Subject: Rodless air cylinder for our machine-builder range

Hello,

We supply pneumatic parts to builders of packing and assembly machines. They keep asking for a short-stroke rodless air cylinder to shift trays and tooling where there is no room for a rod to come out. We want our own: 25 mm bore, 200 mm stroke, 3,000 a year, at about EUR 110 each.

On 0.5 MPa it should give 245 N of theoretical thrust, and 392 N on 0.8 MPa. Supply is 0.1 to 0.8 MPa, with a proof pressure of 1.2 MPa. Its table carries up to 29 kg pressing down, with 8 N m in pitch and 1 N m in roll. Speeds are 100 to 1,000 mm/s. Without help from the machine it must bring to rest 29 kg from 300 mm/s, 10 kg from 500 and 2.5 kg from 1,000.

Fitters must be able to shorten the travel by at least 10 mm at each end, with hand tools. The full load may then arrive at a shortened end at 200 mm/s. Some will add M10 x 1 shock absorbers later, so leave a place for one at each end.

It has to fit within 470 x 70 x 60 mm and weigh no more than 2 kg. Payload plates are often larger than the table, so nothing fixed may stand above the table's top.

Existing machines set these interfaces:
- frame: four holes on 406 x 42 mm, for M5 screws from above or M6 from below
- payload: four M5 screws on 60 x 30 mm
- air: R 1/8 taper fittings; some machines can reach one end only
- sensing: 4 mm magnetic switches, added from the side without dismantling

The halls are at 5 to 60 °C, with cardboard dust and some small chips.

Please propose a design, with how you would make it.

Regards

## Design

**What the loads ask**

- Thrust is pressure times bore area: 491 mm² × 0.5 MPa = 245 N, and 392 N at 0.8 MPa.
- The table presses down with 29 × 9.81 = 284 N.
- With a moving group of about 0.25 kg, the three stopping cases carry 1.3, 1.3 and 1.4 J. The ends must absorb 1.4 J.
- The hardest blow is 29 kg on a rigid stop at 200 mm/s. I estimate a peak of 3.4 kN.

**Getting the force out of a closed tube**

1. **A slotted barrel with a solid neck.** A magnetic coupling would need no slot. It would have to hold 392 N whenever the table rests on a stop, though, and a round tube gives no hold against 1 N m of roll. A cable drive needs a pulley and a cable seal at each end, which works against the price. A neck through a slot carries the thrust directly, both ways.

2. **Two strips close the slot.** A polyurethane belt seals from inside and a 0.15 mm stainless band keeps dirt out. Between the piston seals there is no pressure, so there the belt dips through the yoke and the band rises over a roller. The band's tightest radius is 30 mm: 193,000 × 0.15 / (2 × 30) = 480 MPa, about half the yield of spring-hard 301.

3. **The strips set the length.** The band's arch is 96 mm long, so the table is 98. The pistons span 139 mm, because the belt must be back in its seat before the seals. Stroke 200 + pistons 139 + end gaps 1 + cap bosses 20 = 360 mm of barrel. Two 30 mm caps and two 1 mm clamp tabs make 422.

**Table, neck and bearings**

4. **One extrusion for table, neck and tube.** Bolting them together would put screws into a neck only 3.4 mm thick. The neck is 56 mm long. If it took all the roll moment, it would bend at 1,000 / (56 × 3.4² / 6) = 9 MPa.

5. **Plastic bears on the barrel itself.** A ball rail would add parts and cost. Two acetal strips run on tracks that rise outward by about 7°, which centres the table. Payload gives 284 / (2 × 97 × 5.7) = 0.26 MPa. With 8 N m of pitch the load sits 28 mm off centre, 20.3 mm from the strips' ends, and peaks there at 2 × 284 / (3 × 20.3 × 11.4) = 0.82 MPa. Acetal wear rings in the bore take lifting loads. Acetal separators, 4 mm wide in the 4.4 mm slot, keep the metal neck off its sides.

6. **Pistons push on their shoulders.** Each piston's shoulder bears on the yoke's end. A 3 mm spring pin keeps it there.

7. **Thrust in hand.** At 0.5 MPa, 245 N less about 20 N of seal drag and 57 N of bearing friction (0.2 × 284) leaves 168 N. That speeds 29 kg and the moving group up at 5.7 m/s², so 300 mm/s takes 8 mm. At 1,000 mm/s the air in the 5 mm galleries moves at 491 / 19.6 = 25 m/s.

**Stopping, and trimming the stroke**

8. **Air cushions.** Rubber bumpers hand the energy back, so the table rebounds. Here a hollow ring enters a seal in the piston over the last 16 mm, and a needle throttles the trapped air. I estimate 1.5 J per stop.

9. **Stop units clamped to the barrel.** An M8 bolt gives 11.5 mm of trim and still keeps 12 mm of thread. It strikes a C45 T-beam whose rib passes through the plastic end cover to the table, so the cover takes no blow. The beam spans the table's 18.6 mm channel. If it bears 1 mm beyond each edge, with the bolt 6.3 mm off centre, it bends at 3,400 × 4.0 × 16.6 / 20.6 / 19.3 = 570 MPa. That needs 42 HRC (yield about 1,100 MPa), which the model doesn't specify yet. The nearer edge of the table takes 2,740 N on about 2 x 5 mm: 274 MPa, above 6063-T6's yield of about 170. Before release the rib must be made to bear on more of the table.

10. **The unit stands against its cap.** At 3.5 N m each M5 screw pulls about 3,500 N. With friction of 0.15 the jaws hold about 1,900 N, less than the blow, so the cap takes the rest. The block's own end face overlaps the cap by only about 13 mm², which 1,500 N would press with 115 MPa, under half of 6061-T6's yield.

11. **Low nuts.** The lock nuts are 12 mm across flats. At any angle their corners reach 53.4 mm, under the table's top at 54.

**Barrel and caps**

12. **Barrel in 6063, extruded as a closed hollow and slit afterwards**, which keeps the bore round. Switch grooves, tracks and air passages come free with the die, which serves the price. The floor is 6.9 mm thick. At 1.2 MPa it sees 1.2 × 25 × 16 / (6.9² / 6) + 1.2 × 25 / 6.9 = 65 MPa.

13. **One cap for both ends, turned half round.** A die casting would need less cutting, but its pores could join the many drillings. A slice of extruded 6061 is tight. A 4 mm passage on each side of the barrel brings the far chamber's air to either cap.

**Making 3,000 a year**

- Extruded, then cut: barrel, table, caps, clamp jaws, seal belt, side scrapers.
- Moulded in acetal, with 1° of draft where walls need it: bearing strips, wear rings, separators, end covers, belt clamps. Press-fit pegs are hexagons that crush into round holes.
- Moulded in NBR: end scrapers.
- Turned: pistons, cushion rings, needles, band roller and its shaft.
- Stamped or die-cut: head plates, felt grease retainers.
- Cut from strip: dust band, with polished edges; top cover, then bent.
- Sawn or milled from bar: stop blocks, lock plates, stoppers.
- Bought: screws, nuts, plugs, balls, pins, retaining rings, O-rings, lip seals, magnets.

There are no cables. Hoses go to Rp 1/8 ports in the caps, which take R 1/8 fittings, and unused ports are plugged.

**Order of assembly**

1. Stick the magnet strips into the barrel. Dress the pistons with seals, felt, wear ring and magnet.
2. Fit strips, scrapers and separators to the table. Thread the belt through the yoke and pin the pistons in.
3. Draw the belt through the greased bore and slide the moving group after it.
4. Fit out the caps and screw them on, each with four M4 screws.
5. Run one stroke each way to seat the belt. Trim it and lay in the belt clamps.
6. Drop in the roller, lay the band over it and screw down the head plates.
7. Add top cover, end covers, scrapers and stoppers.
8. Cycle, check for leaks and set the cushions.
9. Clamp the stop units against the caps, then set and lock the bolts.

**Check against the brief**

| Target | Verdict |
|---|---|
| 470 x 70 x 60 mm | met: 422 x 60 x 54 |
| 2 kg | met: 1.7 kg |
| Stroke 200 mm; 245 and 392 N | met, as theoretical thrust |
| 29 kg, 8 N m pitch, 1 N m roll | stresses are low: 9 MPa in the neck, and about 1 MPa on the strips with roll added, against yields of about 170 and 60; wear and rocking to be tested |
| 100 to 1,000 mm/s | to be tested, above all smooth running at 100 |
| Three stopping cases | to be tested |
| Trim 10 mm at each end | met: 11.5 mm, with a 4 mm key and a 12 mm spanner |
| Full load at 200 mm/s on a trimmed end | open until the stopper is hardened and the pressure on the table's edge lowered; blow to be tested |
| M10 x 1 absorber | met: thread and lock plate at each end |
| Nothing above the table | met by 0.5 mm on nominal sizes: stop blocks end at 53.5; tolerances, strip wear and the tilt of a large plate to be worked out against this, then tested |
| Frame and payload holes | met: 406 x 42 mm, M5 from above or M6 from below; four M5 on 60 x 30 mm |
| R 1/8; air from one end | met, with a hose at each end or both at one. The far chamber's side port in each cap is Rp 1/8 too, because Rp 1/16 would not take the fitting. Its walls are 1.8 mm to the mounting hole, as at the side port below it, and 1.6 mm to a cap screw's hole. Speed from one end, where the far chamber's air passes a 2.7 mm drilling, to be tested |
| 4 mm switches | fit met: a groove with a 5.3 mm mouth along each side of the barrel; switching to be tested |
| Supply 0.1 to 0.8 MPa | missed at the low end with full load: 29 kg needs about (57 + 20) / 491 = 0.16 MPa to move; lighter loads at 0.1, and the full load at 0.2, to be tested. Question to the buyer before release: may the full load ask for 0.2 MPa, which leaves 98 − 77 = 21 N to move it? If not, the table needs a rolling guide, at more cost; its size and its place on the barrel would have to be worked out, and the model below has none |
| Proof 1.2 MPa | 65 MPa in the floor, against a yield of about 170; leakage to be tested |
| 5 to 60 °C, dust, chips | to be tested |
| EUR 110 | not costed: parts and assembly to be priced before release; served by the extrusions, mouldings and single cap |

Trade-offs and open points:

- With 0.8 MPa still behind the piston, the cushion's mean pressure would be (1,400 / 16 + 392) / 441 = 1.1 MPa. That is close to proof pressure, and the peak is higher. It has to be worked out before release, with a longer cushion if it passes 1.2 MPa, and the stopping cases must be tested at full supply.
- The stop bolts lie 26.5 mm above the thrust line. At 0.8 MPa a table resting on one sees 392 × 0.0265 = 10 N m in pitch, on top of the payload's, and more in a blow. With 8 N m that puts the load 18,400 / 284 = 65 mm off centre, past the strips' ends at 48.5, so the wear rings must hold the table down. Their load is to be worked out before release, then tested.
- The lock plate covers the cushion needle. It comes off with two screws, and the stroke stays as set; an absorber, if fitted, must come out first.
- Nothing stops a fitter from screwing a stop bolt in past 11.5 mm, until it leaves the block's thread and the stop is lost. This stays open: the bolt needs a collar or the like that ends its travel, and the fitting instructions must give the limit.
- Table and stops close with full thrust, so the machine must guard them.

design.py (build123d, millimetres) builds the pieces and their assembly, and ends with product, the parts list, where each made piece names the folder of its shop programs. Its other words: bodies: what moves as one, the first standing still; joins: how the copies of a body hold; joints: a tree, each at 0 in the pose drawn; after: joints that move first; holds_by: the pair that keeps a setting, or hand, or load; stops: copies that meet at the end of a range; couples: gears, screws, belts and cables; order: each copy with the way it comes from, and how far; show: about six seconds of the product at work; comes_out: pulls right out; bends: pressed aside as the other moves; in_place: wound, tied or threaded where it sits; carries: the load of its use; yearly: how many are made in a year; spec: the ratings, loads, sizes and flows of such a product; drives: what moves each axis; tools: tool points with their payload; tolerances: datums, sizes and fits that matter, by piece. Part 1 of 2:

FILE: design.py
"""Rodless air cylinder, 25 mm bore and 200 mm stroke, with air cushions and two stroke adjusting units."""
from collections import namedtuple
from math import cos, radians, sin, sqrt, tan

from build123d import *


# Heights (_Z) count from the mounting face. Places along the stroke (_X) count from the middle of the
# table, and on caps and stop units from the barrel's end.
BORE, STROKE, AXIS_Z = 25, 200, 20

# Barrel
BARREL_L, BARREL_W = STROKE + 160, 46
BARREL_END = BARREL_L / 2
FOOT_Y, RELIEF = 14, 0.6  # relief between the feet
SUPPORT_Z, SUPPORT_DEPTH = (5, 9.5), 3  # groove for side supports
SWITCH_Z, SWITCH_DEPTH = (19, 24.3), 5.5  # 4 mm magnetic switches go in from the side, held by a spring clip behind the lips
SWITCH_LIP, SWITCH_UNDERCUT = 1.4, 0.65
LEDGE_Z, SHOULDER_Y, SHOULDER_Z = 29, 21.8, 30.5
WING_Y, WING_Z, WING_EDGE_Z, WING_ROOT_Y = 20, 38.3, 36.5, 16.5  # undercut at 45 degrees for the jaws
TRACK_Y, TRACK_Z = (8.3, 17.5), 37.1  # the bearing faces rise outward from TRACK_Z to WING_Z
SLOT_W, STEP_Y, STEP_Z, SEAT_Y = 4.4, 3, (32.8, 33.9), 4.5  # slot, and the belt's seat below it
STRIP_Y, STRIP_W, STRIP_T, STRIP_SINK = 5.5, 3, 1.2, 0.1  # magnet strips under the band
PASSAGE_Y, PASSAGE_D = 17, 4  # passages for piping from one end
CAP_SCREWS = [(side * y, z) for y, z in ((12.5, 32), (9, 5.5)) for side in (1, -1)]
CAP_SCREW_L, CAP_SCREW_SINK = 35, 4.5
DOWEL_Y, DOWEL_Z, DOWEL_D, DOWEL_L, DOWEL_OUT = -15.5, 5, 3, 10, 4  # ISO 2338; it clocks each cap to the barrel's feet
DOWEL_PRESS, DOWEL_PLAY = 0.02, 0.03  # in the cap; in the barrel
LEAD_IN, SMALL_LEAD_IN = 0.5, 0.3

# Seal belt and dust band. Each leaves its seat in a wave: half length, steepest slope, radius at the foot.
BELT_W, BELT_WEB_Z, BELT_RIB_Z, BELT_RIB_T = 2 * SEAT_Y, 33.7, 35.2, 0.8  # as wide as its seat
BELT_LAND, BELT_GRIP = 1, 0.2  # width of each lip that lies on the seat; how far ribs and lips are sprung
BELT_WAVE = (57, -22, 28)
BAND_W, BAND_T, BAND_Z = 16, 0.15, 36.8
BAND_WAVE = (48, 25, 30)  # bends the band to half its yield
TONGUE_W, TONGUE_X, TONGUE_HOLE = 8.6, (-0.5, 25), 3.6  # the band's ends, with room to set its slack

# End caps
CAP_L, CAP_W, CAP_Z, CAP_R, CAP_CHAMFER = 30, 53, (0, 39.5), 1, 0.5
BOSS_D, BOSS_L = 24.8, 10
GASKET_X, GASKET_D, GASKET_CORD, GASKET_GROOVE = -6, 22, 1.8, 2.4
PASSAGE_RING, PASSAGE_RING_SEAT = (4, 1.5), (7.2, 1.15)  # bore and cord; diameter and depth
BELT_WAY_W, TROUGH_W, TROUGH_Z, RIDGE_Z = 9.4, 3, 31.6, 32.4  # bed for the belt's lips and web
MOUNT_X, MOUNT_Y = 23, 21  # 406 x 42, for M5 screws from above or M6 from below
RP8, RP16, RP_PITCH, RP_DEPTH = 9.73, 7.72, 0.907, 7.4
RP_DRILLS = {RP8: 8.6, RP16: 6.6}
PORT_X, PORT_Z, AUX_Z = 13.5, 13.5, 29.5
PLUG_L, DARK_PLUG_SINK = 5.5, 1  # 4 of gauge length and 1.5 to wrench tight; the plugs' 1:16 cone is drawn plain
BOTTOM_PLUG_SINK = 0.5  # clear of the mounting face
GALLERY_D, BLEED_D, BLEED_Y, RETURN_Z = 5, 2, -7.5, 27.3  # drillings in the caps
CROSS_BLEED_D = 3.5  # wide enough for a deburring tool to reach the cushion bleed
SIDE_BALL, FACE_BALL, BALL_PRESS = 4, 3, 0.05  # balls that close drillings
NEEDLE_X, NEEDLE_Y = 5.5, -18.5
NEEDLE_D, NEEDLE_THREAD, NEEDLE_PITCH, NEEDLE_STEM, NEEDLE_TIP = 4.8, 4, 0.5, 2.4, 1.2
NEEDLE_Z, NEEDLE_L, NEEDLE_HEAD, NEEDLE_THREAD_END, NEEDLE_CONE = 37.7, 15.7, 3.6, 9.2, 3.4
NEEDLE_RELIEF = (3.2, NEEDLE_HEAD, NEEDLE_HEAD + 1.2)  # root diameter, from, to; it runs into the cap's thread as the cone seats
NEEDLE_RING, NEEDLE_GROOVE = (3, 1.05), (3.15, 1.3, 2.8)  # bore and cord; root diameter, from, to
NEEDLE_SLOT, NEEDLE_BORE_L = (1, 0.8), 6.3
RETAINER_D, RETAINER_T, RETAINER_SINK, RETAINER_BITE = 7, 0.3, 1, 0.2
SPIGOT_D, SPIGOT_SEAT, SPIGOT_OUT, SPIGOT_NOSE = 8, 8, 22, (6.8, 3)
SPIGOT_PRESS = 0.04  # over its bored seat
PLATE_L, PLATE_W, PLATE_T = 29, 22.6, 1
PLATE_Z, PLATE_RECESS_W = CAP_Z[1] - PLATE_T, PLATE_W + 0.4
PLATE_SCREW_X, PLATE_SCREW_Y = 15.3, 7
BEAD_X, BEAD_L, BEAD_W = 13.5, 16, 1.2
BEAD_H = PLATE_Z - BAND_Z - BAND_T
CLAMP_L, CLAMP_KEEL_W = 29, 2.2
TEETH, TOOTH_PITCH, TOOTH_L, TOOTH_H = 3, 6, 1, 0.45  # under the bead; they bite into the belt
CLAMP_TAB = (1, 11, 5.4)
STUD_X, STUD_D, STUD_H = 2.9, 2.4, 1.5  # the clamp's stud goes through the band and catches behind the bead

# Table with its yoke
TABLE_L, TABLE_TOP_W, TABLE_W, TABLE_Z = 98, 40, 42, 54
TABLE_END = TABLE_L / 2
SKIRT_Z, UNDER_Z, RIM_Z = 41, 38.9, 40.1  # outside the bearings the underside is raised over the scrapers' lips
LOAD_HOLES = (60, 30)  # four M5, 9 deep
BRACKET_Z = 49  # M5 in a recess, for a floating bracket
CHANNEL_W, CHANNEL_Z = 18.6, 45.5
FOOT_GROOVE_Y, FOOT_GROOVE_H = 10.7, 0.75
NECK_W, TUBE_D, TUBE_BORE, YOKE_END = 3.4, 23, 16, 28
WINDOW_W, WINDOW_R, HUMP_Z, HUMP_SLOPE, HUMP_R = 18, 3.5, 41.5, 13, 2  # the band's way, clear of its edges
PEG_D, PEG_L, PEG_Z = 2, 3, (30.5, 39.7)
PIN_X, PIN_DROP, PIN_D, PIN_L = 21, 2, 3, 22
BEARING_Y, BEARING_W, BEARING_L, BEARING_Z = 13, 6, 97, 40.1
BEARING_PEG_X = 44  # two pegs hold each strip in its groove and take its drag
WIPER_Y, WIPER_Z, WIPER_BEAD, WIPER_STEM = 17.6, 41.7, 1.8, 0.8  # side scrapers
WIPER_LIP, WIPER_LEAN, WIPER_PRESS = (0.5, 0.4), 40, 0.2  # thickness at root and tip; the lip folds outward under 1 to 2 N
ROLLER_D, ROLLER_L, SHAFT_D, SHAFT_L = 6, 7, 2.5, 14
ROLLER_BORE = SHAFT_D + 0.1
SHAFT_SEAT = (SHAFT_L + SHAFT_D - 0.3, SHAFT_D + 0.06)  # length and width; the band keeps the shaft down in it
CLIP_GROOVE, CLIP_T, CLIP_Y = 1.9, 0.5, 3.7  # DIN 6799
ROLLER_POCKET = (8, 10, 2.2)  # length, width, corner
SEPARATOR_L, SEPARATOR_W, SHOE_W, SHOE_Z = 4, 4, 10, (30.8, 39)
LID_W, LID_T, LID_Z = 18.4, 0.5, 53.8  # top cover
LID_L, LID_FOOT_Y = TABLE_L - 0.2, FOOT_GROOVE_Y - 0.2
COVER_T, COVER_WALL, COVER_SILL, COVER_GAP, COVER_R = 5.5, 2.5, 3.5, 0.4, 0.5
COVER_SCREW_Y, COVER_SCREW_Z = 15, 46.5
COVER_PILOT = (1.5, 16.4, 1.6)
STOPPER_W, STOPPER_H, STOPPER_T = 39.6, 9, 2
STOPPER_RIB_H, STOPPER_ROOT_R = 5, 0.5  # a rib behind it goes through the cover and bears on the table
STOPPER_BOSS_D, STOPPER_BLEND_R, STOPPER_RIB_PLAY = 7, 3.5, 0.4  # the rib ends in a boss round each screw
SCRAPER_T, SCRAPER_KNEE_Z, SCRAPER_PRESS = 1, 39.6, 0.25
SCRAPER_Z = COVER_SCREW_Z - STOPPER_RIB_H / 2 - STOPPER_RIB_PLAY
DRAFT, PLAY, CRUSH = 1, 0.2, 0.2  # of the mouldings; their press fits are hexagons that crush against a round

# Pistons
PISTON_X, PISTON_D = (14, 69.5), 24.2
SEAL_X, SEAL_BORE, SEAL_W, SEAL_GROOVE = 61.4, 19, 5.3, 5.6
FELT_X, FELT_T, FELT_D = 58, 2, 25.6
WEAR_X, TAPER_D, TAPER_PLAY = (YOKE_END + PLAY, FELT_X), (17.6, 18.2), 0.12  # the wear ring's seat
RAMP_Z, RAMP_SLOPE = 23.3, 13  # under the belt, at the yoke's end
POCKET_D, POCKET_L = 9, 23.5  # room for the cushion ring
CUSHION_SEAL_D, CUSHION_SEAL_W, CUSHION_GROOVE, CUSHION_SEAL_SINK, MOUTH_D = 12, 3.5, 3.8, 1.2, 10
WEAR_D, WEAR_WAIST, WEAR_LANDS, WEAR_WAY_W, WEAR_RAMP_X = 24.7, 23, (7, 9), 9.6, 46
WEAR_FLATS = 23.5  # across two flats that keep the gate's vestige and the parting line off the bore
MAGNET_D, MAGNET_T, MAGNET_X, MAGNET_Y = 5, 2, 42, 9.8

# Stroke adjusting units
BLOCK_L, BLOCK_W, BLOCK_Z = 20, 60, 53.5
ARCH_Y, ARCH_Z, PAD_Y = 16.5, 39.3, 20.3
HEEL_Y, HEEL_SLOPE = (26, 29.6), 30  # the slope meets the jaw's thrust squarely; the screws take 3.5 N m
JAW_Z, JAW_TIP_Y, JAW_BACK_Y = (32.5, 38.8), 18, 20.7
BLOCK_SCREW_PITCH, BLOCK_SCREW_Y, BLOCK_SCREW_SINK = 10, 24.5, 5
BOLT_Y, BOLT_Z, BOLT_L, BOLT_PITCH, ADJUST = 6.3, 46.5, 30, 1.25, 11.5
BOLT_TIP = STROKE / 2 + TABLE_END + COVER_WALL + STOPPER_T
NUT_AF, NUT_T, NUT_TURN = 12, 5, 22  # at any angle its corners stay under the block's top
ABSORBER_Y = -7.2  # M10 x 1 for a shock absorber
LOCK_T, LOCK_W, LOCK_H, LOCK_SCREW_Y, LOCK_Z = 6, 43, 12, 16.5, 47

UP, DOWN, EAST, WEST, REAR, FRONT = (0, 0, 1), (0, 0, -1), (1, 0, 0), (-1, 0, 0), (0, 1, 0), (0, -1, 0)
ON_BASE = (Align.CENTER, Align.CENTER, Align.MIN)
HANGING = (Align.CENTER, Align.CENTER, Align.MAX)
SIDES = (1, -1)
DRILL_POINT, M3_CLEAR = 140, 3.4

# kind: "drill", "flat" (a counterbore) or "ream". thread: diameter, pitch, depth. mouth, cone: the countersink's diameter and angle.
Drilling = namedtuple("Drilling", "name at along d depth kind thread mouth cone", defaults=("drill", None, 0, 90))


def tapped(name, at, along, d, pitch, depth):
    return Drilling(name, at, along, round(d - pitch, 1), depth + 2 * pitch, thread=(d, pitch, depth), mouth=d + 0.4)


def port(name, at, along, size):
    return tapped(name, at, along, size, RP_PITCH, RP_DEPTH)._replace(d=RP_DRILLS[size])


def reamed(name, at, along, d, depth):
    return Drilling(name, at, along, d, depth, "ream", mouth=d + 2 * SMALL_LEAD_IN)


def drill(holes):
    """Cuts the holes from the part that is being built."""
    for hole in holes:
        radius = hole.d / 2
        with Locations(Plane(hole.at, z_dir=hole.along)):
            Cylinder(radius, hole.depth, align=ON_BASE, mode=Mode.SUBTRACT)
            if hole.kind != "flat":
                with Locations((0, 0, hole.depth)):
                    Cone(radius, 0, radius / tan(radians(DRILL_POINT / 2)), align=ON_BASE, mode=Mode.SUBTRACT)
            if hole.thread:
                Cylinder(hole.thread[0] / 2, hole.thread[2], align=ON_BASE, mode=Mode.SUBTRACT)
            if hole.mouth:
                Cone(hole.mouth / 2, 0, hole.mouth / 2 / tan(radians(hole.cone / 2)), align=ON_BASE, mode=Mode.SUBTRACT)


def threads(holes):
    return [{"male": False, "d": h.thread[0], "pitch": h.thread[1], "from": h.at,
             "to": tuple(Vector(h.at) + Vector(h.along) * h.thread[2])} for h in holes if h.thread]


def outline(corners):
    """A sketch through the corners (u, v) or (u, v, radius)."""
    points = [c[:2] for c in corners]
    clockwise = sum(a[0] * b[1] - b[0] * a[1] for a, b in zip(points, points[1:] + points[:1])) < 0
    with BuildSketch() as sketch:
        Polygon(*(points[::-1] if clockwise else points), align=None)
        for u, v, radius in (c for c in corners if len(c) == 3):
            fillet(sketch.vertices().sort_by_distance((u, v, 0))[0], radius)
    return sketch.sketch


def symmetric(half):
    return outline(half + [(-c[0], *c[1:]) for c in reversed(half)])


def hexagon(across_flats, z):
    with BuildSketch(Plane.XY.offset(z)) as sketch:
        RegularPolygon(across_flats / 2, 6, major_radius=False)
    return sketch.sketch


def on_bore(y, d=BORE):
    return AXIS_Z + sqrt(d * d / 4 - y * y)


def on_track(y):
    return TRACK_Z + (WING_Z - TRACK_Z) * (y - TRACK_Y[0]) / (TRACK_Y[1] - TRACK_Y[0])


def under_wing(y):
    return WING_EDGE_Z - (WING_Y - y)


def on_seat(y):
    return STEP_Z[0] + (on_bore(SEAT_Y) - STEP_Z[0]) * (y - STEP_Y) / (SEAT_Y - STEP_Y)


def on_heel(y):
    return ARCH_Z - (y - HEEL_Y[0]) * tan(radians(HEEL_SLOPE))


def crest_radius(wave):
    half, slope, foot = wave
    return half / sin(radians(abs(slope))) - foot


def lift(wave, x):
    """How far a strip stands off its seat at x."""
    half, slope, foot = wave
    crest, angle = crest_radius(wave), radians(abs(slope))
    if abs(x) > crest * sin(angle):
        height = foot - sqrt(foot**2 - (half - abs(x)) ** 2)
    else:
        height = (foot + crest) * (1 - cos(angle)) - crest + sqrt(crest**2 - x * x)
    return height if slope > 0 else -height


def wave_path(wave, z, end):
    """The line of a strip whose seat is at z, from -end to end."""
    half, turn = wave[0], crest_radius(wave) * sin(radians(abs(wave[1])))
    between = (half + turn) / 2
    with BuildLine(Plane.XZ) as path:
        Line((-end, z), (-half, z))
        for arc in ((-half, -between, -turn), (-turn, 0, turn), (turn, between, half)):
            ThreePointArc(*[(x, z + lift(wave, x)) for x in arc])
        Line((half, z), (end, z))
    return path.wire()


ROLLER_Z = BAND_Z + lift(BAND_WAVE, 0) - ROLLER_D / 2
ROLLER_FLOOR_Z = ROLLER_Z - ROLLER_D / 2 - 0.5


# ---------------------------------------------------------------- barrel and strips
def barrel_section():
    side, lip, floor = BARREL_W / 2, BARREL_W / 2 - SWITCH_LIP, BARREL_W / 2 - SWITCH_DEPTH
    low, high = SWITCH_Z[0] - SWITCH_UNDERCUT, SWITCH_Z[1] + SWITCH_UNDERCUT
    skin = symmetric([
        (FOOT_Y - RELIEF, RELIEF), (FOOT_Y, 0), (side, 0, 0.8),
        (side, SUPPORT_Z[0], 0.8), (side - SUPPORT_DEPTH, SUPPORT_Z[0], 0.5),
        (side - SUPPORT_DEPTH, SUPPORT_Z[1], 0.5), (side, SUPPORT_Z[1], 0.4),
        (side, SWITCH_Z[0], 0.4), (lip, SWITCH_Z[0]), (lip, low, 0.4), (floor, low, 0.8),
        (floor, high, 0.8), (lip, high, 0.4), (lip, SWITCH_Z[1]), (side, SWITCH_Z[1], 0.4),
        (side, LEDGE_Z, 0.5), (SHOULDER_Y, LEDGE_Z, 0.4), (SHOULDER_Y, SHOULDER_Z, 0.5),
        (WING_ROOT_Y, SHOULDER_Z, 1), (WING_ROOT_Y, under_wing(WING_ROOT_Y), 1),
        (WING_Y, WING_EDGE_Z, 0.8), (WING_Y, WING_Z, 0.8), (TRACK_Y[1], WING_Z),
        (TRACK_Y[0], TRACK_Z), (TRACK_Y[0], BAND_Z)])
    slot = symmetric([(SEAT_Y, AXIS_Z), (SEAT_Y, on_bore(SEAT_Y)), (STEP_Y, STEP_Z[0]), (STEP_Y, STEP_Z[1]),
                      (SLOT_W / 2, STEP_Z[1]), (SLOT_W / 2, WING_Z)])
    with BuildSketch() as section:
        add(skin)
        add(slot, mode=Mode.SUBTRACT)
        with Locations((0, AXIS_Z)):
            Circle(BORE / 2, mode=Mode.SUBTRACT)
        with Locations([(s * PASSAGE_Y, PORT_Z) for s in SIDES]):
            Circle(PASSAGE_D / 2, mode=Mode.SUBTRACT)
        with Locations([(s * STRIP_Y, BAND_Z) for s in SIDES]):
            Rectangle(STRIP_W + PLAY, 2 * (STRIP_T + STRIP_SINK), mode=Mode.SUBTRACT)
    return section.sketch


BARREL_HOLES = [tapped("cap screw", (end * BARREL_END, y, z), (-end, 0, 0), 4, 0.7, 11)
                for end in SIDES for y, z in CAP_SCREWS]
BARREL_DOWELS = [reamed("dowel", (end * BARREL_END, end * DOWEL_Y, DOWEL_Z), (-end, 0, 0), DOWEL_D + DOWEL_PLAY, DOWEL_OUT + 1.5)
                 for end in SIDES]
BORE_MOUTHS = [Drilling("lead-in for the seals", (end * BARREL_END, 0, AXIS_Z), (-end, 0, 0), BORE, 1, "flat",
                        mouth=BORE + 2 * LEAD_IN) for end in SIDES]


def make_barrel():
    section = Plane.YZ * barrel_section()
    with BuildPart() as barrel:
        extrude(section, BARREL_END, both=True)
        drill(BARREL_HOLES + BARREL_DOWELS + BORE_MOUTHS)
    return barrel.part


def belt_section(spring=0):
    """Two ribs in the slot, two ledges under the steps, and two lips that run out to a feather edge where the seat
    meets the bore, so that the arched underside completes the circle. spring: how much higher the free lips stand."""
    rib, ledge, land = SLOT_W / 2, STEP_Y - 0.1, SEAT_Y - BELT_LAND
    half = [(SEAT_Y, on_bore(SEAT_Y) + spring), (land, on_seat(land) + spring / 2), (ledge - 0.3, STEP_Z[0] + 0.1),
            (ledge, STEP_Z[0] + 0.5), (ledge, STEP_Z[1]), (rib, STEP_Z[1]), (rib + BELT_GRIP, BELT_RIB_Z - 0.5),
            (rib - BELT_GRIP, BELT_RIB_Z), (rib - BELT_RIB_T, BELT_RIB_Z), (rib - BELT_RIB_T, BELT_WEB_Z)]
    with BuildSketch() as section:
        with BuildLine():
            back = Polyline(*half, *[(-y, z) for y, z in reversed(half)])
            ThreePointArc(back @ 1, (0, on_bore(0)), back @ 0)
        make_face()
    return section.sketch


BELT_END = BARREL_END + CAP_L  # its tails are trimmed along the caps' end faces


def make_seal_belt():
    section, path = Plane.YZ.offset(-BELT_END) * belt_section(), wave_path(BELT_WAVE, on_bore(0), BELT_END)
    with BuildPart() as belt:
        sweep(section, path)
    return belt.part


def make_dust_band():
    end = BARREL_END + TONGUE_X[1]
    path = wave_path(BAND_WAVE, 0, end)
    with BuildPart() as band:
        with BuildSketch(Plane.YZ.offset(-end)):
            Rectangle(BAND_W, BAND_T, align=(Align.CENTER, Align.MIN))
        sweep(path=path)
        with BuildSketch():
            with GridLocations(2 * end, BAND_W + TONGUE_W, 2, 2):
                RectangleRounded(2 * (TONGUE_X[1] - TONGUE_X[0]), BAND_W, 0.5)
            with GridLocations(2 * (BARREL_END + STUD_X), 0, 2, 1):
                Circle(TONGUE_HOLE / 2)
        extrude(amount=1, both=True, mode=Mode.SUBTRACT)
    return band.part


# ---------------------------------------------------------------- end caps
def cap_holes():
    """Both caps are alike, one turned half round. Each feeds the passage on its needle's side; the other passage
    comes from the far cap and ends in two spare ports, so that both chambers can be piped from one end."""
    half, (bottom, top) = CAP_W / 2, CAP_Z
    needle, needle_mouth, needle_floor = [(NEEDLE_X, NEEDLE_Y, top - sink) for sink in (0, RETAINER_SINK, NEEDLE_BORE_L)]
    holes = [
        reamed("dowel", (0, DOWEL_Y, DOWEL_Z), EAST, DOWEL_D - DOWEL_PRESS, DOWEL_L - DOWEL_OUT),
        # spare ports, and the galleries that join the ports to the cushion ring
        port("end port Rp 1/8", (CAP_L, 0, AXIS_Z), WEST, RP8),
        port("bottom port Rp 1/16", (PORT_X, 0, bottom), UP, RP16),
        Drilling("riser", (PORT_X, 0, bottom), UP, GALLERY_D + 0.5, RETURN_Z + 1.5),
        Drilling("centre gallery", (CAP_L, 0, AXIS_Z), WEST, GALLERY_D, CAP_L + BOSS_L - SPIGOT_SEAT + 0.5),
        Drilling("own passage", (0, -PASSAGE_Y, PORT_Z), EAST, PASSAGE_D, PORT_X),
        # the far chamber's air
        Drilling("far passage", (0, PASSAGE_Y, PORT_Z), EAST, PASSAGE_D, NEEDLE_X),
        port("bottom port Rp 1/16", (NEEDLE_X, PASSAGE_Y, bottom), UP, RP16),
        Drilling("far riser", (NEEDLE_X, PASSAGE_Y, bottom), UP, PASSAGE_D + 0.2, RETURN_Z + 1.5),
        Drilling("far link", (0, -NEEDLE_Y, RETURN_Z), EAST, FACE_BALL - 0.3, PORT_X),
        # trapped air: boss, cross bleed, needle seat, link, upper port, return, riser
        Drilling("cushion bleed", (-BOSS_L, BLEED_Y, AXIS_Z), EAST, BLEED_D, BOSS_L + NEEDLE_X),
        Drilling("cross bleed", (NEEDLE_X, -half, AXIS_Z), REAR, CROSS_BLEED_D, half + BLEED_Y + 1.5),
        reamed("ball seat", (NEEDLE_X, -half, AXIS_Z), REAR, SIDE_BALL - BALL_PRESS, SIDE_BALL),
        Drilling("needle seat", needle, DOWN, BLEED_D, top - AXIS_Z),
        Drilling("needle thread", needle_floor, DOWN, NEEDLE_THREAD - NEEDLE_PITCH, 9.2, thread=(NEEDLE_THREAD, NEEDLE_PITCH, 5.8)),
        Drilling("needle bore", needle_mouth, DOWN, NEEDLE_D, NEEDLE_BORE_L - RETAINER_SINK, "ream", mouth=NEEDLE_D + 2 * LEAD_IN, cone=60),
        Drilling("retainer seat", needle, DOWN, RETAINER_D, RETAINER_SINK, "flat", mouth=RETAINER_D + 2 * SMALL_LEAD_IN),
        Drilling("link", (0, NEEDLE_Y, RETURN_Z), EAST, BLEED_D, PORT_X),
        Drilling("return", (PORT_X, -half, RETURN_Z), REAR, BLEED_D - 0.2, half - 2.5)]
    for side in SIDES:
        inward = (0, -side, 0)
        holes += [
            port("side port Rp 1/8", (PORT_X, side * half, PORT_Z), inward, RP8),
            port("upper port", (PORT_X, side * half, AUX_Z), inward, RP8 if side > 0 else RP16),  # the far chamber's takes an R 1/8 fitting
            Drilling("cross gallery", (PORT_X, side * half, PORT_Z), inward, GALLERY_D, half - 1),
            reamed("ball seat", (0, side * NEEDLE_Y, RETURN_Z), EAST, FACE_BALL - BALL_PRESS, FACE_BALL - 0.2),
            Drilling("mounting counterbore", (MOUNT_X, side * MOUNT_Y, top), DOWN, 9, 5.5, "flat"),
            Drilling("mounting hole", (MOUNT_X, side * MOUNT_Y, top), DOWN, 5.6, 29),
            tapped("mounting thread", (MOUNT_X, side * MOUNT_Y, bottom), UP, 6, 1, 9.5)._replace(d=5.3),
            tapped("head plate screw", (PLATE_SCREW_X, side * PLATE_SCREW_Y, PLATE_Z), DOWN, 3, 0.5, 6)._replace(mouth=0),
            Drilling("O-ring seat", (0, side * PASSAGE_Y, PORT_Z), EAST, *PASSAGE_RING_SEAT, "flat")]
    for y, z in CAP_SCREWS:
        holes += [Drilling("cap screw", (CAP_L, y, z), WEST, 4.5, CAP_L + 0.3),
                  Drilling("cap screw head", (CAP_L, y, z), WEST, 7.5, CAP_SCREW_SINK, "flat")]
    return holes


def make_end_cap():
    """Origin: under the face that meets the barrel."""
    channel = Plane.YZ * symmetric([(PLATE_RECESS_W / 2, CAP_Z[1]), (PLATE_RECESS_W / 2, PLATE_Z),
                                    (BELT_WAY_W / 2, PLATE_Z), (BELT_WAY_W / 2, RIDGE_Z)])
    boss, seat, near, far = BOSS_D / 2, SPIGOT_D / 2, GASKET_X + GASKET_GROOVE / 2, GASKET_X - GASKET_GROOVE / 2
    profile = Pos(0, 0, AXIS_Z) * outline([
        (0, 0), (0, boss), (near, boss), (near, GASKET_D / 2), (far, GASKET_D / 2), (far, boss),
        (LEAD_IN - BOSS_L, boss), (-BOSS_L, boss - LEAD_IN), (-BOSS_L, seat + SMALL_LEAD_IN), (SMALL_LEAD_IN - BOSS_L, seat),
        (SPIGOT_SEAT - BOSS_L, seat), (SPIGOT_SEAT - BOSS_L, 0)])
    with BuildPart() as cap:
        with BuildSketch(Plane.YZ):
            with Locations((0, sum(CAP_Z) / 2)):
                RectangleRounded(CAP_W, CAP_Z[1] - CAP_Z[0], CAP_R)
        extrude(amount=CAP_L)
        chamfer(cap.edges().group_by(Axis.X)[-1], CAP_CHAMFER)
        extrude(channel, CAP_L, mode=Mode.SUBTRACT)
        revolve(profile, Axis((0, 0, AXIS_Z), EAST))
        with BuildSketch(Plane.XY.offset(TROUGH_Z)):
            with Locations([(CAP_L / 2, side * (BELT_WAY_W - TROUGH_W) / 2) for side in SIDES]):
                SlotCenterToCenter(CAP_L, TROUGH_W)
        extrude(amount=RIDGE_Z - TROUGH_Z, mode=Mode.SUBTRACT)
        drill(cap_holes())
    return cap.part


# (radius, z), from the nose to the end in the cap; z = 0 is the boss's face
SPIGOT_SKIN = [(SPIGOT_NOSE[0] / 2, SPIGOT_OUT), ((SPIGOT_D + SPIGOT_PRESS) / 2, SPIGOT_OUT - SPIGOT_NOSE[1]),
               ((SPIGOT_D + SPIGOT_PRESS) / 2, 1 - SPIGOT_SEAT), (SPIGOT_D / 2 - 0.25, -SPIGOT_SEAT)]


def make_cushion_ring():
    profile = Plane.XZ * outline([(GALLERY_D / 2, SPIGOT_OUT), *SPIGOT_SKIN, (GALLERY_D / 2, -SPIGOT_SEAT)])
    with BuildPart() as ring:
        revolve(profile, Axis.Z)
    return ring.part


NEEDLE_HEAD_R = NEEDLE_D / 2 - 0.05
# (radius, z), from the tip to the head, whose top is z = 0
NEEDLE_SKIN = [(NEEDLE_TIP / 2, -NEEDLE_L), (NEEDLE_STEM / 2, NEEDLE_CONE - NEEDLE_L), (NEEDLE_STEM / 2, -NEEDLE_THREAD_END),
               (NEEDLE_THREAD / 2 - 0.35, -NEEDLE_THREAD_END), (NEEDLE_THREAD / 2, 0.35 - NEEDLE_THREAD_END),
               (NEEDLE_THREAD / 2, -NEEDLE_HEAD), (NEEDLE_HEAD_R, 0.3 - NEEDLE_HEAD), (NEEDLE_HEAD_R, 0)]


def make_cushion_needle():
    profile = Plane.XZ * outline([(0, -NEEDLE_L), *NEEDLE_SKIN, (0, 0)])
    with BuildPart() as needle:
        revolve(profile, Axis.Z)
        for root, top, bottom in (NEEDLE_GROOVE, NEEDLE_RELIEF):
            with BuildSketch(Plane.XY.offset(-bottom)):
                Circle(NEEDLE_D)
                Circle(root / 2, mode=Mode.SUBTRACT)
            extrude(amount=bottom - top, mode=Mode.SUBTRACT)
        Box(2 * NEEDLE_D, *NEEDLE_SLOT, align=HANGING, mode=Mode.SUBTRACT)
    return needle.part


def make_belt_clamp():
    """Origin: on the cap's end face, at the band's seat."""
    with BuildPart() as clamp:
        Box(CLAMP_L, BELT_W, BAND_Z - BELT_RIB_Z, align=(Align.MAX, Align.CENTER, Align.MAX))
        Box(CLAMP_L, CLAMP_KEEL_W, BAND_Z - BELT_WEB_Z, align=(Align.MAX, Align.CENTER, Align.MAX))
        with Locations((BEAD_X - CAP_L, 0, BELT_WEB_Z - BAND_Z)):
            with GridLocations(TOOTH_PITCH, 0, TEETH, 1):
                Box(TOOTH_L, CLAMP_KEEL_W, TOOTH_H, align=HANGING)
        with Locations((0, 0, -0.2)):
            Box(*CLAMP_TAB, align=(Align.MIN, Align.CENTER, Align.CENTER))
        with Locations((STUD_X - CAP_L, 0, 0)):
            Cylinder(STUD_D / 2, STUD_H, align=ON_BASE)
    return clamp.part


def make_head_plate():
    """Its bead presses band, belt clamp and belt down. Origin: on the underside, over the barrel's end."""
    with BuildPart() as plate:
        with BuildSketch():
            with Locations((CAP_L - PLATE_L / 2, 0)):
                RectangleRounded(PLATE_L, PLATE_W, PLATE_T / 2)
            with Locations([(PLATE_SCREW_X, side * PLATE_SCREW_Y) for side in SIDES]):
                Circle(M3_CLEAR / 2, mode=Mode.SUBTRACT)
        extrude(amount=PLATE_T)
        for z, mode in ((0, Mode.ADD), (PLATE_T, Mode.SUBTRACT)):
            with BuildSketch(Plane((BEAD_X, 0, z), x_dir=EAST, z_dir=DOWN)):
                SlotOverall(BEAD_L + 2 * BEAD_H, BEAD_W + 2 * BEAD_H)
            extrude(amount=BEAD_H, taper=45, mode=mode)
    return plate.part


# ---------------------------------------------------------------- moving group
def table_section(tube_bore=TUBE_BORE):
    inner, outer, wall = BEARING_Y - BEARING_W / 2, BEARING_Y + BEARING_W / 2, CHANNEL_W / 2
    throat = (WIPER_STEM + 0.3) / 2
    slab = symmetric([
        (NECK_W / 2, AXIS_Z), (NECK_W / 2, UNDER_Z, 1.5), (inner, UNDER_Z, 0.4), (inner, BEARING_Z), (outer, BEARING_Z),
        (outer, UNDER_Z, 0.4), (WIPER_Y - throat, UNDER_Z, 0.4), (WIPER_Y - throat, WIPER_Z), (WIPER_Y + throat, WIPER_Z),
        (WIPER_Y + throat, RIM_Z), (TABLE_W / 2 - 0.3, RIM_Z, 0.4), (TABLE_W / 2, SKIRT_Z, 1), (TABLE_TOP_W / 2, TABLE_Z, 0.6),
        (wall, TABLE_Z, 0.4), (wall, CHANNEL_Z + FOOT_GROOVE_H, 0.4), (FOOT_GROOVE_Y, CHANNEL_Z + FOOT_GROOVE_H),
        (FOOT_GROOVE_Y, CHANNEL_Z)])
    with BuildSketch() as section:
        add(slab)
        with Locations((0, AXIS_Z)):
            Circle(TUBE_D / 2)
            Circle(tube_bore / 2, mode=Mode.SUBTRACT)
        fillet(section.vertices().sort_by_distance((0, on_bore(0, TUBE_D), 0))[:2], 1.5)
        with Locations([(side * WIPER_Y, WIPER_Z) for side in SIDES]):
            Circle((WIPER_BEAD + PLAY) / 2, mode=Mode.SUBTRACT)
    return section.sketch


def table_holes():
    holes = []
    for end in SIDES:
        inward, side_face = (-end, 0, 0), (0, end * TABLE_W / 2, BRACKET_Z)
        for side in SIDES:
            holes += [tapped("load screw", (end * LOAD_HOLES[0] / 2, side * LOAD_HOLES[1] / 2, TABLE_Z), DOWN, 5, 0.8, 9),
                      tapped("cover screw", (end * TABLE_END, side * COVER_SCREW_Y, COVER_SCREW_Z), inward, 3, 0.5, 7),
                      Drilling("bearing peg", (end * BEARING_PEG_X, side * BEARING_Y, BEARING_Z), UP, PEG_D, PEG_L + 0.3)]
        holes += [Drilling("separator peg", (end * YOKE_END, 0, z), inward, PEG_D, PEG_L + 0.5) for z in PEG_Z]
        holes += [Drilling("bracket recess", side_face, (0, -end, 0), 8, 2.2, "flat"),
                  tapped("bracket screw", side_face, (0, -end, 0), 5, 0.8, 7.5)._replace(mouth=0),
                  Drilling("spring pin", (end * PIN_X, -TUBE_D / 2, AXIS_Z - PIN_DROP), REAR, PIN_D, TUBE_D)]
    return holes


def make_table():
    section = Plane.YZ * table_section()
    with BuildPart() as table:
        extrude(section, TABLE_END, both=True)
        for end in SIDES:
            with BuildSketch(Plane.YZ.offset(end * YOKE_END)):  # tube and neck end short of the table
                Rectangle(TUBE_D + 2, UNDER_Z, align=(Align.CENTER, Align.MIN))
            extrude(amount=end * TABLE_END, mode=Mode.SUBTRACT)
            with BuildSketch(Plane.XY.offset(UNDER_Z)):  # window for the band
                with Locations((end * TABLE_END, 0)):
                    RectangleRounded(2 * (TABLE_END - YOKE_END), WINDOW_W, WINDOW_R)
            extrude(amount=CHANNEL_Z - UNDER_Z, mode=Mode.SUBTRACT)
            downhill = (end * cos(radians(HUMP_SLOPE)), 0, -sin(radians(HUMP_SLOPE)))
            with BuildSketch(Plane((end * YOKE_END, 0, HUMP_Z), x_dir=(0, end, 0), z_dir=downhill)):  # ramp under the band
                RectangleRounded(WINDOW_W, 4 * HUMP_R, HUMP_R, align=(Align.CENTER, Align.MIN))
            extrude(amount=(CHANNEL_Z + 1 - HUMP_Z) / sin(radians(HUMP_SLOPE)), both=True, mode=Mode.SUBTRACT)
            with Locations(Plane((end * YOKE_END, 0, AXIS_Z), z_dir=(-end, 0, 0))):
                Cone(TUBE_BORE / 2 + LEAD_IN, 0, TUBE_BORE / 2 + LEAD_IN, align=ON_BASE, mode=Mode.SUBTRACT)
        with BuildSketch(Plane.XY.offset(ROLLER_FLOOR_Z)):
            RectangleRounded(*ROLLER_POCKET)
        extrude(amount=ROLLER_D, mode=Mode.SUBTRACT)
        with BuildSketch(Plane.XY.offset(ROLLER_Z - SHAFT_D / 2)):
            SlotOverall(*SHAFT_SEAT, rotation=90)
        extrude(amount=ROLLER_D, mode=Mode.SUBTRACT)
        drill(table_holes())
    return table.part


# (radius, x), from the shank's end to the face
PISTON_SKIN = [(TUBE_BORE / 2 - 0.03 - LEAD_IN, PISTON_X[0]), (TUBE_BORE / 2 - 0.03, PISTON_X[0] + LEAD_IN),
               (TUBE_BORE / 2 - 0.03, YOKE_END), ((TAPER_D[0] - TAPER_PLAY) / 2, YOKE_END), ((TAPER_D[1] - TAPER_PLAY) / 2, FELT_X),
               (SEAL_BORE / 2, FELT_X), (SEAL_BORE / 2, FELT_X + FELT_T), (PISTON_D / 2, FELT_X + FELT_T),
               (PISTON_D / 2, PISTON_X[1] - LEAD_IN), (PISTON_D / 2 - LEAD_IN, PISTON_X[1])]
CUSHION_SEAL_X = PISTON_X[1] - CUSHION_SEAL_SINK - CUSHION_GROOVE
PISTON_PIN_HOLE = Drilling("spring pin", (PIN_X, -TUBE_BORE / 2, -PIN_DROP), REAR, PIN_D, TUBE_BORE)


def make_piston():
    """Origin: on the axis, under the table's middle."""
    profile = outline([(PISTON_X[0], 0), *[(x, r) for r, x in PISTON_SKIN], (PISTON_X[1], 0)])
    face = (PISTON_X[1], 0, 0)
    with BuildPart() as piston:
        revolve(profile, Axis.X)
        with BuildSketch(Plane.YZ.offset(SEAL_X)):
            Circle(BORE)
            Circle(SEAL_BORE / 2, mode=Mode.SUBTRACT)
        extrude(amount=SEAL_GROOVE, mode=Mode.SUBTRACT)
        with BuildSketch(Plane.YZ.offset(CUSHION_SEAL_X)):
            Circle(CUSHION_SEAL_D / 2)
        extrude(amount=CUSHION_GROOVE, mode=Mode.SUBTRACT)
        with Locations(Location((YOKE_END, 0, RAMP_Z - AXIS_Z), (0, -RAMP_SLOPE, 0))):
            Box(2 * BORE + 2, BORE, BORE / 2, align=ON_BASE, mode=Mode.SUBTRACT)
        drill([Drilling("pocket", face, WEST, POCKET_D, POCKET_L), Drilling("mouth", face, WEST, MOUTH_D, CUSHION_SEAL_SINK, "flat"),
               PISTON_PIN_HOLE])
    return piston.part


def wear_ring_blank():
    """Two lands with a flat on each side, a waist, and the arched ramp that presses the belt back into the slot."""
    land, waist, way = WEAR_D / 2, WEAR_WAIST / 2, WEAR_WAY_W / 2
    inner, outer = WEAR_X
    first, second = inner + WEAR_LANDS[0], outer - WEAR_LANDS[1]
    profile = outline([(inner, 0), (inner, land - LEAD_IN), (inner + LEAD_IN, land), (first, land), (first + 1, waist),
                       (second - 1, waist), (second, land), (outer - LEAD_IN, land), (outer, land - LEAD_IN), (outer, 0)])
    walls = symmetric([(way, BORE / 4), (way + BORE / 2 * tan(radians(DRAFT)), 3 * BORE / 4)])
    ramp = Plane.YZ.offset(-SEAL_X) * (walls - Circle(land - 0.1))
    gap = Plane.YZ.offset(WEAR_RAMP_X) * offset(walls, 0.3, kind=Kind.INTERSECTION)
    drafted = WEAR_FLATS / 2 - BORE * tan(radians(DRAFT))
    flats = Plane.YZ * symmetric([(drafted, -BORE), (WEAR_FLATS / 2, 0), (drafted, BORE)])
    path = wave_path(BELT_WAVE, BORE / 2, SEAL_X)
    with BuildPart() as blank:
        revolve(profile, Axis.X)
        extrude(flats, SEAL_X, mode=Mode.INTERSECT)
        extrude(gap, YOKE_END - WEAR_RAMP_X, mode=Mode.SUBTRACT)
        sweep(ramp, path, mode=Mode.SUBTRACT)
    return blank.part


def magnet_pocket():
    return Plane((MAGNET_X, -MAGNET_Y, 0), x_dir=EAST, z_dir=FRONT) * hexagon(MAGNET_D - CRUSH, 0)


def make_wear_ring():
    """Lies between yoke and piston head. Origin as the piston's."""
    blank, pocket = wear_ring_blank(), magnet_pocket()
    with BuildPart() as ring:
        add(blank)
        with Locations(Plane.YZ.offset(WEAR_X[0])):
            Cone(TAPER_D[0] / 2, TAPER_D[1] / 2, WEAR_X[1] - WEAR_X[0], align=ON_BASE, mode=Mode.SUBTRACT)
        extrude(pocket, 2 * MAGNET_T, mode=Mode.SUBTRACT)
    return ring.part


def make_grease_retainer():
    with BuildPart() as retainer:
        Cylinder(FELT_D / 2, FELT_T, align=ON_BASE)
        Hole(SEAL_BORE / 2)
    return retainer.part


def make_belt_separator():
    """Parts belt and band ahead of the neck; its lower shoe keys the wear ring. Origin: under the yoke's end face."""
    def under_band(x):
        return x, BAND_Z + lift(BAND_WAVE, YOKE_END + x) - 0.1

    def over_belt(x):
        return x, BELT_RIB_Z + lift(BELT_WAVE, YOKE_END + x) + 0.2

    section = Plane.YZ * symmetric([(SHOE_W / 2, AXIS_Z), (SHOE_W / 2, SHOE_Z[0]), (SEPARATOR_W / 2, SHOE_Z[0]),
                                    (SEPARATOR_W / 2, SHOE_Z[1]), (SHOE_W / 2, SHOE_Z[1]), (SHOE_W / 2, CHANNEL_Z)])
    wedge = Plane.XZ * outline([over_belt(0), (*over_belt(SEPARATOR_L), 1.5), (*under_band(SEPARATOR_L), 1.5), under_band(0)])
    with BuildPart() as separator:
        extrude(section, SEPARATOR_L + 1, taper=DRAFT)
        extrude(wedge, SHOE_W, both=True, mode=Mode.INTERSECT)
        with BuildSketch(Plane.YZ):
            with Locations([(0, z) for z in PEG_Z]):
                RegularPolygon((PEG_D + CRUSH) / 2, 6)
        extrude(amount=-PEG_L)
        chamfer(separator.edges().group_by(Axis.X)[0], SMALL_LEAD_IN)
    return separator.part


def make_band_roller():
    with BuildPart() as roller:
        Cylinder(ROLLER_D / 2, ROLLER_L)
        Hole(ROLLER_BORE / 2)
    return roller.part


def make_roller_shaft():
    with BuildPart() as shaft:
        Cylinder(SHAFT_D / 2, SHAFT_L)
        chamfer(shaft.edges().filter_by(GeomType.CIRCLE), SMALL_LEAD_IN)
        with BuildSketch(Plane.XY.offset(CLIP_Y), Plane.YX.offset(CLIP_Y)):
            Circle(SHAFT_D)
            Circle(CLIP_GROOVE / 2, mode=Mode.SUBTRACT)
        extrude(amount=CLIP_T + 0.05, mode=Mode.SUBTRACT)
    return shaft.part


def make_bearing_strip():
    """Origin: the middle of its back."""
    half = BEARING_W / 2 - 0.15
    section = Plane.YZ * outline([(half, 0), (-half, 0), *[(y, on_track(BEARING_Y + y) - BEARING_Z) for y in (-half, half)]])
    with BuildPart() as strip:
        extrude(section, BEARING_L / 2, both=True)
        sole = strip.faces().sort_by(Axis.Z)[0]
        chamfer(sole.edges().sort_by(SortBy.LENGTH)[:2], LEAD_IN)
        with BuildSketch():
            with Locations([(end * BEARING_PEG_X, 0) for end in SIDES]):
                RegularPolygon((PEG_D + CRUSH) / 2, 6)
        extrude(amount=PEG_L)
        chamfer(strip.edges().group_by(Axis.Z)[-1], SMALL_LEAD_IN)
    return strip.part


def side_scraper_section():
    """Bead and stem sit in the table's keyhole; the thin lip leans outward onto the wing. Origin: the bead's middle."""
    (thick, thin), lean, stem = WIPER_LIP, radians(WIPER_LEAN), WIPER_STEM / 2
    root, sole = RIM_Z - WIPER_Z, WING_Z - WIPER_PRESS - WIPER_Z
    tip = (root - sole) * tan(lean) - stem
    blade = outline([(-stem, 0), (-stem, root), (tip, sole), (tip + thin * cos(lean), sole + thin * sin(lean)),
                     (thick / cos(lean) - stem, root), (stem, root + stem), (stem, 0)])
    with BuildSketch() as section:
        Circle(WIPER_BEAD / 2)
        add(blade)
    return section.sketch


def make_side_scraper():
    section = Plane.YZ * side_scraper_section()
    with BuildPart() as scraper:
        extrude(section, LID_L / 2, both=True)
    return scraper.part


def make_top_cover():
    """A hat section whose feet slide into the table's grooves. Origin: between the feet."""
    leg, high, t = LID_W / 2, LID_Z - CHANNEL_Z, LID_T
    section = Plane.YZ * symmetric([(leg - t, high - t, t), (leg - t, 0, 2 * t), (LID_FOOT_Y, 0), (LID_FOOT_Y, t),
                                    (leg, t, t), (leg, high, 2 * t)])
    with BuildPart() as cover:
        extrude(section, LID_L / 2, both=True)
    return cover.part


def stopper_rib(play=0):
    """A bar between two screw bosses, blended into them."""
    with BuildSketch() as rib:
        Rectangle(STOPPER_RIB_H + 2 * play, 2 * COVER_SCREW_Y)
        with Locations([(0, side * COVER_SCREW_Y) for side in SIDES]):
            Circle(STOPPER_BOSS_D / 2 + play)
        fillet(rib.vertices().sort_by_distance((0, 0, 0))[:4], STOPPER_BLEND_R - play)
    return rib.sketch


def make_end_cover():
    """Origin: under the table's end face."""
    window = Plane((COVER_WALL, 0, COVER_SCREW_Z), x_dir=DOWN, z_dir=EAST) * stopper_rib(STOPPER_RIB_PLAY)
    face = Plane.YZ * symmetric([
        (TRACK_Y[0] - 1, BAND_Z + BAND_T + 0.35), (TRACK_Y[0] - 0.5, TRACK_Z + COVER_GAP), (TRACK_Y[1], WING_Z + COVER_GAP),
        (WING_Y - 0.5, WING_Z + COVER_GAP), (TABLE_W / 2, SKIRT_Z), (TABLE_TOP_W / 2, LID_Z - 0.4), (TABLE_TOP_W / 2 - 0.4, LID_Z)])
    with BuildPart() as cover:
        extrude(face, COVER_T, taper=DRAFT)
        with BuildSketch(Plane.XZ):  # groove for the stopper
            with Locations((COVER_WALL, COVER_SCREW_Z)):
                RectangleRounded(COVER_T, STOPPER_H + 2 * COVER_R, COVER_R, align=(Align.MIN, Align.CENTER))
        extrude(amount=TABLE_W, both=True, mode=Mode.SUBTRACT)
        with Locations((COVER_SILL, 0, COVER_SCREW_Z)):  # the sill under it is shorter than the brow
            Box(COVER_T, 2 * TABLE_W, COVER_SCREW_Z, align=(Align.MIN, Align.CENTER, Align.MAX), mode=Mode.SUBTRACT)
        with Locations((COVER_WALL - SCRAPER_T + 0.15, 0, COVER_SCREW_Z)):  # the stopper squeezes the scraper in this pocket
            Box(COVER_T, BAND_W + 0.2, COVER_SCREW_Z, align=(Align.MIN, Align.CENTER, Align.MAX), mode=Mode.SUBTRACT)
        with Locations((0, 0, LID_Z - LID_T - 0.1)):  # pilot under the top cover
            Box(*COVER_PILOT, align=(Align.MAX, Align.CENTER, Align.MAX))
        extrude(window, -COVER_WALL, taper=5 * DRAFT, mode=Mode.SUBTRACT)  # for the stopper's rib
    return cover.part


SCRAPER_SOLE_Z = BAND_Z + BAND_T - SCRAPER_PRESS
SCRAPER_REACH = SCRAPER_KNEE_Z - SCRAPER_SOLE_Z  # the lip leans out at 45 degrees


def make_end_scraper():
    """Origin: under the stopper's back face."""
    sole = SCRAPER_SOLE_Z
    section = Plane.XZ * outline([(0, SCRAPER_Z), (-SCRAPER_T, SCRAPER_Z), (-SCRAPER_T, SCRAPER_KNEE_Z), (SCRAPER_REACH - SCRAPER_T, sole),
                                  (SCRAPER_REACH, sole), (SCRAPER_REACH, sole + 0.5), (0, SCRAPER_KNEE_Z + 0.5, 1)])
    with BuildPart() as scraper:
        extrude(section, BAND_W / 2, both=True)
    return scraper.part


STOPPER_HOLES = [Drilling("cover screw", (0, side * COVER_SCREW_Y, -COVER_WALL), UP, M3_CLEAR, COVER_WALL + STOPPER_T + 0.5) for side in SIDES]


def make_stopper():
    """A T-beam across the table's channel. Origin: on the back of the flange, which holds the cover."""
    rib = stopper_rib()
    with BuildPart() as stopper:
        Box(STOPPER_H, STOPPER_W, STOPPER_T, align=ON_BASE)
        extrude(rib, -COVER_WALL)
        flange = stopper.faces().filter_by(Plane.XY).sort_by(Axis.Z)[1]
        fillet(flange.inner_wires()[0].edges(), STOPPER_ROOT_R)
        drill(STOPPER_HOLES)
    return stopper.part


# ---------------------------------------------------------------- stroke adjusting units
HEEL_Z = on_heel(HEEL_Y[1])
BLOCK_SCREWS = [(end * BLOCK_SCREW_PITCH / 2, side * BLOCK_SCREW_Y) for side in SIDES for end in SIDES]
BLOCK_HOLES = [
    tapped("stop bolt", (-BLOCK_L / 2, BOLT_Y, BOLT_Z), EAST, 8, BOLT_PITCH, BLOCK_L),
    tapped("shock absorber", (-BLOCK_L / 2, ABSORBER_Y, LOCK_Z), EAST, 10, 1, BLOCK_L)._replace(mouth=11),
    *[tapped("lock screw", (-BLOCK_L / 2, side * LOCK_SCREW_Y, LOCK_Z), EAST, 4, 0.7, BLOCK_L)._replace(mouth=6) for side in SIDES],
    *[Drilling("jaw screw", (x, y, BLOCK_Z), DOWN, 5.5, BLOCK_Z - WING_Z + 0.5) for x, y in BLOCK_SCREWS],
    *[Drilling("jaw screw head", (x, y, BLOCK_Z), DOWN, 9.2, BLOCK_SCREW_SINK, "flat") for x, y in BLOCK_SCREWS]]


def make_stop_block():
    """Two pads rest on the wings; a sloping heel at each end backs its jaw."""
    end = BLOCK_W / 2
    section = Plane.YZ * symmetric([(ARCH_Y, ARCH_Z), (ARCH_Y, WING_Z), (PAD_Y, WING_Z), (PAD_Y, ARCH_Z), (HEEL_Y[0], ARCH_Z),
                                    (HEEL_Y[1], HEEL_Z), (end, HEEL_Z), (end, BLOCK_Z - LEAD_IN), (end - LEAD_IN, BLOCK_Z)])
    with BuildPart() as block:
        extrude(section, BLOCK_L / 2, both=True)
        drill(BLOCK_HOLES)
    return block.part


def jaw_section():
    end, shoulder = BLOCK_W / 2, HEEL_Y[0] + (ARCH_Z - JAW_Z[1]) / tan(radians(HEEL_SLOPE))
    return outline([(JAW_TIP_Y, JAW_Z[0], 0.5), (end, JAW_Z[0], 1.5), (end, on_heel(end), 1),
                    (shoulder, JAW_Z[1], 0.6), (JAW_BACK_Y, JAW_Z[1], 0.6), (JAW_BACK_Y, under_wing(JAW_BACK_Y)),
                    (JAW_TIP_Y, under_wing(JAW_TIP_Y), 0.5)])


JAW_HOLES = [tapped("jaw screw", (x, y, JAW_Z[0]), UP, 5, 0.8, JAW_Z[1] - JAW_Z[0]) for x, y in BLOCK_SCREWS if y > 0]


def make_clamp_jaw():
    section = Plane.YZ * jaw_section()
    with BuildPart() as jaw:
        extrude(section, BLOCK_L / 2, both=True)
        drill(JAW_HOLES)
    return jaw.part


LOCK_HOLES = [tapped("shock absorber", (LOCK_T, ABSORBER_Y, 0), WEST, 10, 1, LOCK_T)._replace(mouth=0),
              Drilling("way for the stop bolt", (LOCK_T, BOLT_Y, BOLT_Z - LOCK_Z), WEST, 9, LOCK_T + 0.5),
              *[Drilling("lock screw", (LOCK_T, side * LOCK_SCREW_Y, 0), WEST, 4.5, LOCK_T + 0.5) for side in SIDES]]


def make_lock_plate():
    with BuildPart() as plate:
        Box(LOCK_T, LOCK_W, LOCK_H, align=(Align.MIN, Align.CENTER, Align.CENTER))
        drill(LOCK_HOLES)
    return plate.part

# ---------------------------------------------------------------- bought parts
def make_socket_screw(d, length, head_d, head_h, key):
    socket = hexagon(key, head_h)
    with BuildPart() as screw:
        Cylinder(head_d / 2, head_h, align=ON_BASE)
        Cylinder(d / 2, length, align=HANGING)
        ends = screw.edges().filter_by(GeomType.CIRCLE).sort_by(Axis.Z)
        chamfer([ends[0], ends[-1]], d / 10)
        extrude(socket, -min(0.55 * d, head_h - 0.1), mode=Mode.SUBTRACT)
    return screw.part


def make_button_screw(d=3, length=10, head_d=5.7, head_h=1.65, key=2):
    socket = hexagon(key, head_h)
    with BuildPart() as screw:
        with BuildSketch(Plane.XZ):
            with BuildLine():
                rim = Polyline((0.6 * key, head_h), (0, head_h), (0, -length), (d / 2 - 0.3, -length), (d / 2, 0.3 - length),
                               (d / 2, 0), (head_d / 2, 0), (head_d / 2, 0.25))
                RadiusArc(rim @ 0, rim @ 1, d)
            make_face()
        revolve(axis=Axis.Z)
        extrude(socket, -key / 2, mode=Mode.SUBTRACT)
    return screw.part


def make_headless_screw(d, length, key, socket_depth):
    """A set screw or a pipe plug."""
    socket = hexagon(key, 0)
    with BuildPart() as screw:
        Cylinder(d / 2, length, align=HANGING)
        chamfer(screw.edges().filter_by(GeomType.CIRCLE).sort_by(Axis.Z)[0], 0.6)
        extrude(socket, -socket_depth, mode=Mode.SUBTRACT)
    return screw.part


def make_lock_nut():
    flats, r = hexagon(NUT_AF, 0), NUT_AF / 2
    crown = Plane.XZ * outline([(4, 0), (r - 0.2, 0), (r + 1.2, 0.8), (r + 1.2, NUT_T - 0.8), (r - 0.2, NUT_T), (4, NUT_T)])
    with BuildPart() as nut:
        extrude(flats, NUT_T)
        revolve(crown, Axis.Z, mode=Mode.INTERSECT)
    return nut.part


def make_dowel():
    with BuildPart() as dowel:
        Cylinder(DOWEL_D / 2, DOWEL_L, align=ON_BASE)
        chamfer(dowel.edges().filter_by(GeomType.CIRCLE), SMALL_LEAD_IN)
    return dowel.part


def make_needle_retainer():
    rim = (RETAINER_D + RETAINER_BITE) / 2
    with BuildPart() as ring:
        with BuildSketch():
            Circle(rim)
            Circle(NEEDLE_D / 2 - 0.5, mode=Mode.SUBTRACT)
            with PolarLocations(rim, 6):
                Circle(0.9, mode=Mode.SUBTRACT)
        extrude(amount=RETAINER_T)
    return ring.part


def make_spring_pin():
    with BuildPart() as pin:
        Cylinder(PIN_D / 2 + 0.02, PIN_L)
        chamfer(pin.edges().filter_by(GeomType.CIRCLE), 0.3)
        Hole(PIN_D / 2 - 0.6)
        Box(PIN_D, 0.3, PIN_L, align=(Align.MIN, Align.CENTER, Align.CENTER), mode=Mode.SUBTRACT)
    return pin.part


def make_e_ring():
    with BuildPart() as ring:
        with BuildSketch():
            Circle(4.5 / 2)
            Circle(CLIP_GROOVE / 2, mode=Mode.SUBTRACT)
            Rectangle(SHAFT_D, 0.85 * CLIP_GROOVE, align=(Align.MIN, Align.CENTER), mode=Mode.SUBTRACT)
        extrude(amount=CLIP_T)
    return ring.part


def make_o_ring(bore, cord):
    with BuildPart() as ring:
        Torus((bore + cord) / 2, cord / 2)
    return ring.part


def make_ball(d):
    with BuildPart() as ball:
        Sphere(d / 2)
    return ball.part


def make_magnet():
    with BuildPart() as magnet:
        Cylinder(MAGNET_D / 2, MAGNET_T, align=ON_BASE)
        chamfer(magnet.edges().filter_by(GeomType.CIRCLE), 0.2)
    return magnet.part


def make_magnet_strip():
    with BuildPart() as strip:
        Box(BARREL_L - 1, STRIP_W, STRIP_T, align=HANGING)
    return strip.part


def make_lip_seal(outside, inside, width, squeeze):
    """A U-cup with its heel on z = 0; both lips are drawn into what they press on."""
    outer, inner = outside / 2, inside / 2
    middle, lip = (outer + inner) / 2, (outer - inner) / 4
    profile = Plane.XZ * outline([(inner, 0), (outer - 0.1, 0), (outer - 0.1, width / 2), (outer + squeeze, width - 0.6), (outer - lip, width),
                                  (middle, 0.45 * width, 0.2), (inner + lip, width), (inner - squeeze, width - 0.6), (inner, width / 2)])
    with BuildPart() as seal:
        revolve(profile, Axis.Z)
    return seal.part


def facing(at, way):
    """The place of a part whose z axis points that way."""
    return Plane(at, x_dir=DOWN if way[2] == 0 else EAST, z_dir=way).location


if __name__ == "__main__":
    HALVES = [Location(), Rot(0, 0, 180)]  # right and left
    ENDS = [half * Pos(BARREL_END, 0, 0) for half in HALVES]
    UNITS = [end * Pos(-BLOCK_L / 2, 0, 0) for end in ENDS]
    COVERS = [half * Pos(TABLE_END, 0, 0) for half in HALVES]
    SMALL_PORTS = [((PORT_X, -CAP_W / 2, AUX_Z), FRONT), ((PORT_X, 0, BOTTOM_PLUG_SINK), DOWN), ((NEEDLE_X, PASSAGE_Y, BOTTOM_PLUG_SINK), DOWN)]

    cap = make_end_cap()
    cushion_ring, needle, belt_clamp, head_plate = make_cushion_ring(), make_cushion_needle(), make_belt_clamp(), make_head_plate()
    piston, wear_ring, retainer, separator = make_piston(), make_wear_ring(), make_grease_retainer(), make_belt_separator()
    bearing, side_scraper, end_cover, end_scraper = make_bearing_strip(), make_side_scraper(), make_end_cover(), make_end_scraper()
    stopper, block, jaw, lock_plate = make_stopper(), make_stop_block(), make_clamp_jaw(), make_lock_plate()
    cap_screw, jaw_screw = make_socket_screw(4, CAP_SCREW_L, 7, 4, 3), make_socket_screw(5, 16, 8.5, 5, 4)
    lock_screw, plate_screw, cover_screw = make_socket_screw(4, 16, 7, 4, 3), make_socket_screw(3, 6, 5.5, 1.3, 2), make_button_screw()
    plug, small_plug = make_headless_screw(RP8, PLUG_L, 5, 3.5), make_headless_screw(RP16, PLUG_L, 4, 3)
    stop_bolt, lock_nut = make_headless_screw(8, BOLT_L, 4, 5), make_lock_nut()
    gasket, passage_ring, needle_ring = make_o_ring(GASKET_D, GASKET_CORD), make_o_ring(*PASSAGE_RING), make_o_ring(*NEEDLE_RING)
    piston_seal, cushion_seal = make_lip_seal(BORE, SEAL_BORE, SEAL_W, 0.3), make_lip_seal(CUSHION_SEAL_D, SPIGOT_D + 0.1, CUSHION_SEAL_W, 0.25)
    needle_retainer, dowel = make_needle_retainer(), make_dowel()
